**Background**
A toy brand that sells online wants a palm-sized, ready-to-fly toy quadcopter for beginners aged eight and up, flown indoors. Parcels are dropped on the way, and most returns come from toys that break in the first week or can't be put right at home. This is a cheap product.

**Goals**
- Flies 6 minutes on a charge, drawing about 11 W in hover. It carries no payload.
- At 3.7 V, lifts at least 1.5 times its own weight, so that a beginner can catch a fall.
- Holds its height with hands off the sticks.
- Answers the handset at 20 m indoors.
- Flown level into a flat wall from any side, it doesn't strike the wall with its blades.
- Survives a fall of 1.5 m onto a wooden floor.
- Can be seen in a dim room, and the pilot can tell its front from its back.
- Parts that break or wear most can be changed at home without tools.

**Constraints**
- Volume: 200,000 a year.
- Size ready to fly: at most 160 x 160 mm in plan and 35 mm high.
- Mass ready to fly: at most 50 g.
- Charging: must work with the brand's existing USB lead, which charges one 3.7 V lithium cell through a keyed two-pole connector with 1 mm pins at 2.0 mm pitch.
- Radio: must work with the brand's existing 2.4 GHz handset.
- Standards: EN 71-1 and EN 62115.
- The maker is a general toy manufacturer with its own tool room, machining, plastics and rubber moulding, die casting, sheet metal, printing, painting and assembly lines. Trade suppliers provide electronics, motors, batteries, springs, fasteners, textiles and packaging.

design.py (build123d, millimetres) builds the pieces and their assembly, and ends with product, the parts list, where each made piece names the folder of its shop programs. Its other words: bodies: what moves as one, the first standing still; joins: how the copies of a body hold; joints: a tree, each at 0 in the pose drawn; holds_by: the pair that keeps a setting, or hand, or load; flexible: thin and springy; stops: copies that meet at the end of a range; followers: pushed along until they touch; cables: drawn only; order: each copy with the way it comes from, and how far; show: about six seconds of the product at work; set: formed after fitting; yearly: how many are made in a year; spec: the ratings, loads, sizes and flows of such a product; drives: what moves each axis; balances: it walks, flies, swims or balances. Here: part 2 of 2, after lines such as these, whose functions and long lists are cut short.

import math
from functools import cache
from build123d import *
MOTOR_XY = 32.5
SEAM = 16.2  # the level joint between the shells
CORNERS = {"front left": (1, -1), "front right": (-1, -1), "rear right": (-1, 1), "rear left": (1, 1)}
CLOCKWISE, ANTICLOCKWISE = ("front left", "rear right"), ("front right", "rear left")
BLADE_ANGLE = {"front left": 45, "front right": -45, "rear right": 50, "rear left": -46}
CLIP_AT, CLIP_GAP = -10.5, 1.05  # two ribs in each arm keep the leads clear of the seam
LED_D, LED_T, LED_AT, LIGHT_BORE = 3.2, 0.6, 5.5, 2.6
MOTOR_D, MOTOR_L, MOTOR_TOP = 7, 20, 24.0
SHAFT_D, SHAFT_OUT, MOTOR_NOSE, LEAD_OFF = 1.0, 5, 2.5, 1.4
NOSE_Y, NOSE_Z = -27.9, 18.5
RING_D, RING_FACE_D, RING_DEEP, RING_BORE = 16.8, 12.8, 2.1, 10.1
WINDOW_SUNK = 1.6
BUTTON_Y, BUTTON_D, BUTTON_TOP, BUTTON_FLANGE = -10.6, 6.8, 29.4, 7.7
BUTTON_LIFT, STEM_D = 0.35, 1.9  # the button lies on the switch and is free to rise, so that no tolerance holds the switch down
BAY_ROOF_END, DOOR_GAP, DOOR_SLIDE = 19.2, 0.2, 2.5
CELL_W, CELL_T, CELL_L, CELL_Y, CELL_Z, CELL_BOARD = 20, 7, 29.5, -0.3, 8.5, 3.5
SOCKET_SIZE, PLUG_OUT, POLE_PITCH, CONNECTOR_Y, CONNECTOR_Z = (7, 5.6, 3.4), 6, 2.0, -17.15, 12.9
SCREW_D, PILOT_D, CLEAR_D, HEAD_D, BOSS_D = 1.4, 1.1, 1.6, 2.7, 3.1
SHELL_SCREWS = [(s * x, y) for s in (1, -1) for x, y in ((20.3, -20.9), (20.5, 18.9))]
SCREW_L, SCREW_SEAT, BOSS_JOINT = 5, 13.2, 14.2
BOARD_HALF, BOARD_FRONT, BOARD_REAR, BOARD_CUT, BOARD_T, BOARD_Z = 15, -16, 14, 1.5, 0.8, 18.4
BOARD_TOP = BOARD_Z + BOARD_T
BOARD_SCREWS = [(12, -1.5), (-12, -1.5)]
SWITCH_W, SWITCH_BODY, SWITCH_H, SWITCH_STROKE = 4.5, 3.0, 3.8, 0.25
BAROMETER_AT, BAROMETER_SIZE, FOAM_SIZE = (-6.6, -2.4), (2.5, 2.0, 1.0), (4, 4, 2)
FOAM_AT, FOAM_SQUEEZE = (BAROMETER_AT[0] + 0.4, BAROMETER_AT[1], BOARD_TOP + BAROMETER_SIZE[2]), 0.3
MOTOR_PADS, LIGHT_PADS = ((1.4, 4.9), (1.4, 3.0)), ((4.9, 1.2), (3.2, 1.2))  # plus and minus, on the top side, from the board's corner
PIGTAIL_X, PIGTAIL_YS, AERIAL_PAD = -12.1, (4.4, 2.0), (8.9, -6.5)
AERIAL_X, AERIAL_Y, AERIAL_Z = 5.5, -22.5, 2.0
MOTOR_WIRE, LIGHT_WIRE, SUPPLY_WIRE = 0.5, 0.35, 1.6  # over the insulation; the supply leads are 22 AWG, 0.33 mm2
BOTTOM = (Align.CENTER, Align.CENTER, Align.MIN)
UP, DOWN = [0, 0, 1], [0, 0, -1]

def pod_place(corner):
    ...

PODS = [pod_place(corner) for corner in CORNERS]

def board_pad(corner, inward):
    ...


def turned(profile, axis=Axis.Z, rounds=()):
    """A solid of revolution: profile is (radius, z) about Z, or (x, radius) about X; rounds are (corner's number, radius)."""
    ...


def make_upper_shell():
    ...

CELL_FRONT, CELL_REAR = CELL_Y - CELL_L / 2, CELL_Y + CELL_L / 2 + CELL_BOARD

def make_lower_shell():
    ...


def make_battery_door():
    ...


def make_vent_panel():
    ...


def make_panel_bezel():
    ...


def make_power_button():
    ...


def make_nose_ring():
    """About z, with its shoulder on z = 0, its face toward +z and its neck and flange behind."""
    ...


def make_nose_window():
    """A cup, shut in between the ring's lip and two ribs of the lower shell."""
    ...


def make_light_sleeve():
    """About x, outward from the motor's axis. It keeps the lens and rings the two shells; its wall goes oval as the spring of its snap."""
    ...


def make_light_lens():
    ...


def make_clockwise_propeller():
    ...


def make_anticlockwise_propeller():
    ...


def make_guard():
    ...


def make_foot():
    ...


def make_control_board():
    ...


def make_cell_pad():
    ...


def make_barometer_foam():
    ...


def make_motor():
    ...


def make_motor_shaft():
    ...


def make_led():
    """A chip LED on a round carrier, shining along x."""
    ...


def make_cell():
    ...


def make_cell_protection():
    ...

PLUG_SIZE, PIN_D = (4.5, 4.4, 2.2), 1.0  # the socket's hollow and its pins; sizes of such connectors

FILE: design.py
def finger_grooves(middle):
    """Three across each broad face of a connector's half."""
    with BuildPart() as grooves:
        with Locations((middle, 0, SOCKET_SIZE[2] / 2), (middle, 0, -SOCKET_SIZE[2] / 2)), GridLocations(1.4, 0, 3, 1):
            Box(0.7, SOCKET_SIZE[1], 0.4)
    return grooves.part


def make_battery_socket():
    """x = 0 is its mouth, which faces +x."""
    long, wide, high = SOCKET_SIZE
    with BuildPart() as socket:
        with Locations((-long / 2, 0, 0)):
            Box(long, wide, high)
        chamfer(socket.edges().filter_by(Axis.X).group_by(Axis.Z)[-1], 0.3)
        add(finger_grooves(-long + 2.4), mode=Mode.SUBTRACT)
        with Locations((-PLUG_SIZE[0] / 2, 0, 0)):
            Box(*PLUG_SIZE, mode=Mode.SUBTRACT)
            with Locations((0, 0, -high / 2)):
                Box(PLUG_SIZE[0], 1, high / 2, mode=Mode.SUBTRACT)  # keyway
        with BuildSketch(Plane.YZ.offset(-PLUG_SIZE[0])), GridLocations(POLE_PITCH, 0, 2, 1):
            Circle(PIN_D / 2)
        extrude(amount=3.5)
    return socket.part


def make_battery_plug():
    """x = 0 is the socket's mouth; its sprung contacts grip the pins."""
    long, wide, high = PLUG_SIZE
    with BuildPart() as plug:
        with Locations((PLUG_OUT / 2, 0, 0)):
            Box(PLUG_OUT, *SOCKET_SIZE[1:])
        chamfer(plug.edges().filter_by(Axis.X).group_by(Axis.Z)[-1], 0.3)
        add(finger_grooves(PLUG_OUT / 2), mode=Mode.SUBTRACT)
        with Locations((-long / 2, 0, 0)):
            Box(long, wide - 0.05, high - 0.05)
            with Locations((0, 0, -high / 2)):
                Box(long, 0.9, 0.8)  # key
        with BuildSketch(Plane.YZ.offset(-long)), GridLocations(POLE_PITCH, 0, 2, 1):
            Circle(PIN_D / 2 - 0.01)
        extrude(amount=4, mode=Mode.SUBTRACT)
    return plug.part


def make_switch():
    with BuildPart() as body:
        Box(SWITCH_W, SWITCH_W, SWITCH_BODY, align=BOTTOM)
        with Locations((0, 0, SWITCH_BODY)):
            Hole(1.28, 1 + SWITCH_STROKE)
        with GridLocations(SWITCH_W + 0.5, 3.2, 2, 2):
            Box(1.2, 0.7, 0.3, align=BOTTOM)
    return body.part


def make_switch_plunger():
    with BuildPart() as plunger:
        with Locations((0, 0, SWITCH_BODY - 1)):
            Cylinder(1.25, SWITCH_H - SWITCH_BODY + 1, align=BOTTOM)
    return plunger.part


def make_barometer():
    with BuildPart() as sensor:
        Box(*BAROMETER_SIZE, align=BOTTOM)
        with Locations((0.7, 0, BAROMETER_SIZE[2])):
            Hole(0.15, 0.3)
    return sensor.part


def make_aerial():
    """A quarter wave of insulated wire, laid into the nose."""
    x, y = AERIAL_PAD
    with BuildPart() as wire:
        with BuildLine() as path:
            FilletPolyline((x, y, 0), (x, y, AERIAL_Z), (AERIAL_X, AERIAL_Y, AERIAL_Z), (-AERIAL_X, AERIAL_Y, AERIAL_Z), radius=1.8)
        with BuildSketch(), Locations((x, y)):
            Circle(MOTOR_WIRE / 2)
        sweep(path=path.wire())
    return wire.part


def make_screw():
    r = SCREW_D / 2
    with BuildPart() as screw:
        add(turned([(0, -SCREW_L), (0.15, -SCREW_L), (r, 1.1 - SCREW_L), (r, 0), (HEAD_D / 2, 0), (HEAD_D / 2, 0.65), (HEAD_D / 2 - 0.4, 1.15), (0, 1.15)]))
        with Locations((0, 0, 1.15)):
            Box(1.5, 0.35, 1.4, mode=Mode.SUBTRACT)
            Box(0.35, 1.5, 1.4, mode=Mode.SUBTRACT)
    return screw.part


# ---------------------------------------------------------------- wiring
def cable(d, finish, points):
    """A lead through these points of the airframe; the first, the last and any other may be (point, direction)."""
    spots = [Vector(p[0]) if len(p) == 2 else Vector(p) for p in points]
    ways = [Vector(p[1]) if len(p) == 2 else (spots[k + 1] - spots[k]).normalized() + (spots[k] - spots[k - 1]).normalized() for k, p in enumerate(points)]
    return {"d": d, "finish": finish, "through": [["airframe", [round(v, 2) for v in spot], [round(v, 3) for v in way.normalized()]] for spot, way in zip(spots, ways)]}


def arm_leads(corner):
    """Two leads from under the motor and two from the light: through the arm's clip, past the screw boss, over the bay and flat onto their pads on top of the board."""
    sx, sy = CORNERS[corner]
    turn = pod_place(corner).orientation.Z

    def in_pod(points, flank):
        """x outward from the motor, y toward the aircraft's flank"""
        turned_way = lambda v: Vector(v[0], -sx * sy * flank * v[1], v[2]).rotate(Axis.Z, turn)
        spot = lambda v: turned_way(v) + Vector(sx * MOTOR_XY, sy * MOTOR_XY)
        return [(spot(p[0]), turned_way(p[1])) if len(p) == 2 else tuple(spot(p)) for p in points]

    def landing(pad, d, way):
        return (*board_pad(corner, pad), BOARD_TOP + d / 2), (-way[0] * sx, -way[1] * sy, -0.15)
    cap, rise, ring = MOTOR_TOP - MOTOR_L + 0.4, -(MOTOR_D / 2 + 0.26), MOTOR_D / 2 + 0.27
    motor = [((0.6, LEAD_OFF, cap), (-0.75, -0.15, -0.65)), ((-2.3, 0.5, cap - 1.5), (-1, -0.25, 0)), ((rise, 0.28, cap - 0.2), (0, 0, 1)), ((rise, 0.28, 13.2), (0, 0, 1)),
             ((rise - 1.7, 0.28, 14.8), (-1, 0, 0)), ((CLIP_AT, MOTOR_WIRE / 2, 14.5), (-1, 0, 0))]
    light = [((LED_AT, 0.25, SEAM - 0.4), (-1, 0, 0)), ((ring * 0.95, ring * 0.3, SEAM - 0.45), (-0.42, 0.9, 0)), ((ring * 0.5, ring * 0.87, SEAM - 0.6), (-0.87, 0.5, 0)), ((0, ring, SEAM - 0.6), (-1, 0, 0)),
             ((-ring * 0.7, ring * 0.7, SEAM - 0.6), (-0.7, -0.7, 0)), (-ring - 0.1, 1.2, SEAM - 0.6), ((-7, 0.3, 15.4), (-1, 0, 0)), ((CLIP_AT, 0.25, 15.4), (-1, 0, 0))]
    # the way through the body for the plus and the minus lead: x, y (both away from the centre), z
    if sy < 0:
        motor_way = [[(23.6, 22.3, 15.5), (22.6, 19.3, 16.2), (20.0, 14.9, 18.3), (16.4, 11.7, 19.7)], [(23.2, 22.7, 15.5), (22.2, 19.7, 16.9), (19.4, 15.9, 18.7), (16.3, 13.5, 19.7)]]
        light_way = [[(22.2, 23.3, 16.2), (19.4, 23.0, 16.7), (14.6, 20.3, 18.4), (10.8, 17.2, 19.6)], [(21.9, 23.7, 15.8), (19.1, 23.3, 16.2), (15.4, 20.1, 18.0), (12.5, 17.2, 19.6)]]
    else:
        motor_way = [[(22.2, 22.5, 15.5), (18.6, 20.4, 16.5), (17.9, 14.4, 18.4), (16.4, 10.0, 19.7)], [(21.7, 22.9, 15.5), (18.1, 20.8, 16.4), (17.1, 15.4, 18.5), (16.0, 11.9, 19.7)]]
        light_way = [[(22.0, 22.7, 16.3), (18.4, 20.6, 17.4), (14.0, 17.9, 18.6), (10.8, 15.2, 19.6)], [(21.6, 23.0, 16.2), (18.0, 20.9, 16.95), (14.8, 17.6, 18.25), (12.5, 15.2, 19.6)]]
    colours = ("red pvc", "blue pvc") if corner in CLOCKWISE else ("white pvc", "black pvc")
    leads = []
    for k, flank in enumerate((1, -1)):
        leads.append(cable(MOTOR_WIRE, colours[k], [*in_pod(motor, flank), *[(sx * x, sy * y, z) for x, y, z in motor_way[k]], landing(MOTOR_PADS[k], MOTOR_WIRE, (1, 0.1))]))
        leads.append(cable(LIGHT_WIRE, ("red enamel", "copper")[k], [*in_pod(light, flank), *[(sx * x, sy * y, z) for x, y, z in light_way[k]], landing(LIGHT_PADS[k], LIGHT_WIRE, (0.1, 1))]))
    return leads


def battery_leads():
    """The cell's leads run along the bay's left side to the plug. The pigtail comes down from the board and runs loose along the right side to the socket:
    with 27 mm of it free, the connector is pulled out under the belly, where fingers take both halves."""
    leads, end, bend, lane, turn = [], (SOCKET_SIZE[0] + PLUG_OUT) / 2, 3 * SUPPLY_WIRE, 12.7, 12.4
    ahead, tab, boss = (0, -1, 0), CELL_REAR - CELL_BOARD / 2, BOARD_SCREWS[0][1]
    for k, colour in enumerate(("red silicone", "black silicone")):
        z = CONNECTOR_Z + (k - 0.5) * POLE_PITCH

        def corner(side):
            inward = (-side, 0, 0)
            return [((side * turn, CONNECTOR_Y + bend, z), ahead), ((side * (turn - bend), CONNECTOR_Y, z), inward), ((side * end, CONNECTOR_Y, z), inward)]
        level = z - 0.3
        leads.append(cable(SUPPLY_WIRE, colour, [((CELL_W / 2 - 1.5, tab, level), (1, -0.1, 0)), ((lane + 0.2, tab - bend, level), ahead), ((lane + 0.2, 7.5, level), ahead),
                                                 ((lane + 1.75 * k, boss, level), ahead), *corner(1)]))
        y, low, x = PIGTAIL_YS[k], (8.9, 10.6)[k], PIGTAIL_X + 0.3 * (1 - k)
        under_boss = [((x, y - bend, low), ahead), ((x, boss - 2.4, low), ahead)][:2 - k]
        leads.append(cable(SUPPLY_WIRE, colour, [((PIGTAIL_X, y, BOARD_Z), DOWN), ((PIGTAIL_X, y, low + bend), DOWN), *under_boss, *corner(-1)]))
    return leads


if __name__ == "__main__":
    motor, shaft, guard, foot, led, lens, sleeve = make_motor(), make_motor_shaft(), make_guard(), make_foot(), make_led(), make_light_lens(), make_light_sleeve()
    clockwise, anticlockwise, screw = make_clockwise_propeller(), make_anticlockwise_propeller(), make_screw()
    motor_place = {corner: pod_place(corner) * Pos(0, 0, MOTOR_TOP) for corner in CORNERS}
    rotor_place = {corner: Location(pod_place(corner).position, (0, 0, BLADE_ANGLE[corner])) for corner in CORNERS}
    nose_place = Location((0, NOSE_Y - 0.03, NOSE_Z), (90, 0, 0))
    connector_place = Location(((SOCKET_SIZE[0] - PLUG_OUT) / 2, CONNECTOR_Y, CONNECTOR_Z), (90, 0, 0))
    assembly = Compound(children=[
        Location() * make_lower_shell(),  # Lower shell-1
        Location() * make_upper_shell(),  # Upper shell-1
        Location() * make_battery_door(),  # Battery door-1
        Location() * make_vent_panel(),  # Vent panel-1
        Location() * make_panel_bezel(),  # Panel bezel-1
        Location((0, BUTTON_Y, 0)) * make_power_button(),  # Power button-1
        nose_place * make_nose_ring(),  # Nose ring-1
        nose_place * Pos(0, 0, RING_DEEP - WINDOW_SUNK) * make_nose_window(),  # Nose window-1
        *[place * guard for place in PODS],  # Guard
        *[place * foot for place in PODS],  # Foot
        *[place * Pos(LED_AT, 0, SEAM) * led for place in PODS],  # LED
        *[place * Pos(0, 0, SEAM) * lens for place in PODS],  # Light lens
        *[place * Pos(0, 0, SEAM) * sleeve for place in PODS],  # Light sleeve
        *[motor_place[corner] * motor for corner in CLOCKWISE],  # CW motor
        *[motor_place[corner] * shaft for corner in CLOCKWISE],  # CW motor shaft
        *[rotor_place[corner] * clockwise for corner in CLOCKWISE],  # CW propeller
        *[motor_place[corner] * motor for corner in ANTICLOCKWISE],  # CCW motor
        *[motor_place[corner] * shaft for corner in ANTICLOCKWISE],  # CCW motor shaft
        *[rotor_place[corner] * anticlockwise for corner in ANTICLOCKWISE],  # CCW propeller
        Location((0, 0, BOARD_Z)) * make_control_board(),  # Control board-1
        Location((0, BUTTON_Y, BOARD_TOP)) * make_switch(),  # Switch-1
        Location((0, BUTTON_Y, BOARD_TOP)) * make_switch_plunger(),  # Switch plunger-1
        Location((*BAROMETER_AT, BOARD_TOP)) * make_barometer(),  # Barometer-1
        Location(FOAM_AT) * make_barometer_foam(),  # Barometer foam-1
        Location((0, 0, BOARD_TOP)) * make_aerial(),  # Aerial-1
        Location((0, CELL_Y, CELL_Z)) * make_cell(),  # Cell-1
        Location((0, CELL_Y, CELL_Z)) * make_cell_protection(),  # Cell protection-1
        Location((0, CELL_Y, CELL_Z + CELL_T)) * make_cell_pad(),  # Cell pad-1
        connector_place * make_battery_socket(),  # Battery socket-1
        connector_place * make_battery_plug(),  # Battery plug-1
        *[Location((*at, SCREW_SEAT), (180, 0, 0)) * screw for at in SHELL_SCREWS],  # Shell screw
        *[Location((*at, BOARD_TOP)) * screw for at in BOARD_SCREWS],  # Board screw
    ])

WHITE, RED = "#ecebe8 plastic", "#b3202a metallic paint"
MOTOR = "coreless motor 7 x 20, shaft 1, 3.7 V, 48000 rpm"
CELL = "lithium polymer pouch cell 702030, 3.7 V, 380 mAh, 20 C, 30 C in bursts, with protection board and thermistor"
CONNECTOR = "flight battery connector A30 on 22 AWG silicone leads, 2 poles, solid 1 mm pins, keyed, 15 A"
SWITCH = "tactile switch 4.5 x 4.5 x 3.8, surface mount, 1.6 N"
ROTORS = {"front left": ("CW", 1), "rear right": ("CW", 2), "front right": ("CCW", 1), "rear left": ("CCW", 2)}
FOUR = (1, 2, 3, 4)
FULL_SPEED = 26500 * 6  # degrees a second at 3.7 V with the propeller on: 19 g a rotor, 1.7 times the weight in all; it hovers at 20400 rpm


def copies(name, numbers=FOUR):
    return [f"{name}-{n}" for n in numbers]


def of_rotor(corner, name):
    return f"{ROTORS[corner][0]} {name}-{ROTORS[corner][1]}"


def outward(n):
    sx, sy = list(CORNERS.values())[n - 1]
    return [sx * math.sqrt(0.5), sy * math.sqrt(0.5), 0]


product = {
    "name": "Palm-sized toy quadcopter",
    "yearly": 200000,
    "pieces": {
        "Lower shell": {"folder": "lower_shell", "material": "ABS", "finish": WHITE},
        "Upper shell": {"folder": "upper_shell", "material": "ABS", "finish": WHITE},
        "Battery door": {"folder": "battery_door", "material": "ABS", "finish": WHITE},
        "Vent panel": {"folder": "vent_panel", "material": "ABS", "finish": WHITE, "set": True},
        "Panel bezel": {"folder": "panel_bezel", "material": "ABS", "finish": RED},
        "Power button": {"folder": "power_button", "material": "ABS", "finish": RED},
        "Nose ring": {"folder": "nose_ring", "material": "ABS", "finish": RED},
        "Nose window": {"folder": "nose_window", "material": "PS", "finish": "#16181a plastic"},
        "Guard": {"folder": "guard", "material": "PP", "finish": WHITE},
        "Foot": {"folder": "foot", "material": "TPE", "finish": "black rubber"},
        "Light lens": {"folder": "light_lens", "material": "PS", "finish": "#d5d8da plastic"},
        "Light sleeve": {"folder": "light_sleeve", "material": "ABS", "finish": RED},
        "CW propeller": {"folder": "cw_propeller", "material": "PP", "finish": WHITE},
        "CCW propeller": {"folder": "ccw_propeller", "material": "PP", "finish": WHITE},
        "Control board": {"folder": "control_board", "material": "FR4", "finish": "green"},
        "Barometer foam": {"folder": "barometer_foam", "material": "foam", "finish": "black foam"},
        "Cell pad": {"folder": "cell_pad", "material": "foam", "finish": "black foam"},
        "CW motor": {"bought": MOTOR + ", clockwise", "material": "steel, nickel plated", "finish": "nickel", "grams": 3.31},
        "CW motor shaft": {"bought": MOTOR + ", clockwise", "material": "stainless steel", "finish": "steel", "grams": 0.18},
        "CCW motor": {"bought": MOTOR + ", anticlockwise", "material": "steel, nickel plated", "finish": "nickel", "grams": 3.31},
        "CCW motor shaft": {"bought": MOTOR + ", anticlockwise", "material": "stainless steel", "finish": "steel", "grams": 0.18},
        "LED": {"bought": "wired chip LED on a 3.2 mm carrier, 2 V, 10 mA", "material": "FR4, epoxy", "finish": "white plastic", "grams": 0.04},
        "Switch": {"bought": SWITCH, "material": "pa6", "finish": "black plastic", "grams": 0.12},
        "Switch plunger": {"bought": SWITCH, "material": "pom", "finish": "grey plastic", "grams": 0.015},
        "Barometer": {"bought": "barometric pressure sensor BMP280, 3 V", "material": "steel cap on laminate", "finish": "steel", "grams": 0.01},
        "Aerial": {"bought": "insulated wire 0.5 mm, cut for 2.4 GHz", "material": "copper wire in pvc", "finish": "grey pvc", "grams": 0.03, "flexible": True},
        "Cell": {"bought": CELL, "material": "foil pouch, lithium polymer", "finish": "silver foil", "grams": 9.6},
        "Cell protection": {"bought": CELL, "material": "circuit board under polyimide tape", "finish": "yellow tape", "grams": 0.5},
        "Battery socket": {"bought": CONNECTOR + ", socket", "material": "nylon, tinned brass", "finish": "white plastic", "grams": 0.25},
        "Battery plug": {"bought": CONNECTOR + ", plug", "material": "nylon, tinned brass", "finish": "white plastic", "grams": 0.15},
        "Shell screw": {"bought": f"TAPPING {SCREW_D}x{SCREW_L}"},
        "Board screw": {"bought": f"TAPPING {SCREW_D}x{SCREW_L}"},
    },
    "bodies": {
        "airframe": ["Lower shell-1", "Upper shell-1"],
        **{f"{corner} rotor": [of_rotor(corner, "motor shaft"), of_rotor(corner, "propeller")] for corner in CORNERS},
        "button": ["Power button-1"],
        "plunger": ["Switch plunger-1"],
    },
    "joins": [
        *[[of_rotor(corner, "propeller"), of_rotor(corner, "motor shaft"), "press"] for corner in CORNERS],
        *[[of_rotor(corner, "motor"), "Lower shell-1", "press"] for corner in CORNERS],
        *[[foot, "Lower shell-1", "snap"] for foot in copies("Foot")],
        *[[sleeve, "Lower shell-1", "snap"] for sleeve in copies("Light sleeve")],  # the upper shell's half of the spigot holds each sleeve up on the barb
        ["Vent panel-1", "Upper shell-1", "stake"],
        ["Battery door-1", "Lower shell-1", "snap"],  # a thumb lifts the catch and slides the door off its four hooks, as its step of the order shows
        ["Switch-1", "Control board-1", "solder"],
        ["Barometer-1", "Control board-1", "solder"],
        ["Aerial-1", "Control board-1", "solder"],
        ["Barometer foam-1", "Upper shell-1", "glue"],
        ["Cell pad-1", "Lower shell-1", "glue"],
        ["Cell protection-1", "Cell-1", "solder"],
        ["Battery plug-1", "Battery socket-1", "press"],
    ],
    "joints": [
        *[{"name": corner, "type": "hinge", "on": "airframe", "moves": f"{corner} rotor", "at": [sx * MOTOR_XY, sy * MOTOR_XY, MOTOR_TOP], "axis": DOWN if corner in CLOCKWISE else UP}
          for corner, (sx, sy) in CORNERS.items()],
        {"name": "power", "type": "slide", "on": "airframe", "moves": "button", "at": [0, BUTTON_Y, BUTTON_TOP], "axis": DOWN, "range": [-BUTTON_LIFT, SWITCH_STROKE], "holds_by": "hand"},
        {"name": "switch", "type": "slide", "on": "airframe", "moves": "plunger", "at": [0, BUTTON_Y, BOARD_TOP + SWITCH_H], "axis": DOWN, "range": [0, SWITCH_STROKE]},
    ],
    "followers": [{"joint": "switch", "between": ["Switch plunger-1", "Power button-1"], "toward": -1}],  # the switch's own dome lifts plunger and button
    "stops": [
        {"joint": "power", "at": -BUTTON_LIFT, "between": ["Power button-1", "Vent panel-1"]},
        {"joint": "power", "at": SWITCH_STROKE, "between": ["Power button-1", "Switch plunger-1"]},
        {"joint": "switch", "at": SWITCH_STROKE, "between": ["Switch plunger-1", "Switch-1"]},
    ],
    # Direct drive. The motor gives 0.74 mN m an ampere: 0.6 mN m in hover, 1 mN m at its rated 1.5 A, 2 mN m at 2.8 A while it runs up.
    "drives": [{"joint": corner, "by": [of_rotor(corner, "motor"), of_rotor(corner, "motor shaft")], "rated": 0.001, "peak": 0.002, "speed": FULL_SPEED, "brake": False} for corner in CORNERS],
    "balances": True,
    # Battery rail, 3.7 V: 3 A in hover, 6.8 A at full throttle on a fresh cell, and 11.2 A for a moment when all four motors run up at their peak of 2.8 A.
    #   The cell gives 7.6 A, and 11.4 A in bursts; the connector bears 15 A; the 22 AWG leads lose 0.05 V and warm by 16 K at full throttle; the board is laid out for the peak.
    #   It feeds the regulator and the four motors, each by its own pair of leads and its low-side MOSFET Q1 to Q4 (15 A) with a 15 milliohm shunt.
    #   The controller reads each shunt: it holds that motor to 2.8 A, and stops all four when one stays over 2.2 A for 0.3 s (a blocked rotor).
    # Logic rail, 3.0 V from that regulator, 60 mA: controller, motion sensor, barometer, receiver and the four lights (each by its own pair, from a controller pin).
    # The power button is an input of the controller, which then turns the MOSFETs off and sleeps; pull-downs hold them off during reset.
    "cables": [*[lead for corner in CORNERS for lead in arm_leads(corner)], *battery_leads()],
    "order": [
        {"put": ["Lower shell-1"]},
        {"put": copies("Foot"), "from": DOWN, "travel": 6},
        *[{"put": [of_rotor(corner, "motor"), of_rotor(corner, "motor shaft")], "from": UP, "travel": 16} for corner in CORNERS],
        {"group": "board", "steps": [  # aerial and pigtail are soldered into their holes here, on the bench
            {"put": ["Control board-1"]},
            {"put": ["Switch-1", "Switch plunger-1"], "from": UP, "travel": 5},
            {"put": ["Barometer-1", "Aerial-1"], "from": UP, "travel": 5}]},
        {"put": ["@board"], "from": UP, "travel": 15},  # the socket goes ahead through the roof's keyhole, and hangs out of the bay until the cell is plugged to it
        {"put": copies("Board screw", (1, 2)), "from": UP, "travel": 10},
        {"put": ["Cell pad-1"], "from": DOWN, "travel": 14},
        {"put": copies("LED"), "from": UP, "travel": 18},
        {"put": copies("Guard"), "from": UP, "travel": 16},  # each collar shuts the groove in which the light's leads now lie
        {"group": "nose", "steps": [{"put": ["Nose ring-1"]}, {"put": ["Nose window-1"], "from": [0, 1, 0], "travel": 6}]},
        {"put": ["@nose"], "from": UP, "travel": 20},
        {"group": "top", "steps": [
            {"put": ["Upper shell-1"]},
            {"put": ["Panel bezel-1"], "from": UP, "travel": 10},
            {"put": ["Power button-1"], "from": UP, "travel": 10},
            {"put": ["Vent panel-1"], "from": UP, "travel": 10},
            {"put": ["Barometer foam-1"], "from": DOWN, "travel": 10}]},
        {"put": ["@top"], "from": UP, "travel": 20},
        {"put": copies("Shell screw"), "from": DOWN, "travel": 20},
        *[{"group": f"light {n}", "steps": [{"put": [f"Light sleeve-{n}"]}, {"put": [f"Light lens-{n}"], "from": [-v for v in outward(n)], "travel": 6}]} for n in FOUR],
        *[{"put": [f"@light {n}"], "from": outward(n), "travel": 6} for n in FOUR],
        {"put": [of_rotor(corner, "propeller") for corner in CORNERS], "from": UP, "travel": 8},
        {"group": "connector", "steps": [{"put": ["Battery socket-1"]}, {"put": ["Battery plug-1"], "from": [1, 0, 0], "travel": 6}]},  # mated outside the bay
        {"put": ["@connector"], "from": DOWN, "travel": 14},
        {"put": ["Cell-1", "Cell protection-1"], "from": DOWN, "travel": 14},
        {"put": ["Battery door-1"], "path": [[0, DOOR_SLIDE, 0], [0, 0, -16]]},
    ],
    "show": [
        {"move": {"power": SWITCH_STROKE}, "seconds": 0.4},
        {"move": {"power": 0}, "light": True, "seconds": 0.4},
        {"move": {corner: 360 for corner in CORNERS}, "seconds": 1.2},
        {"move": {corner: 3600 for corner in CORNERS}, "seconds": 4, "steady": True},
    ],
    "spec": {"size": [136, 136, 31], "grams": 45, "volts": 3.7, "watts": 11, "run_hours": 0.1},
}
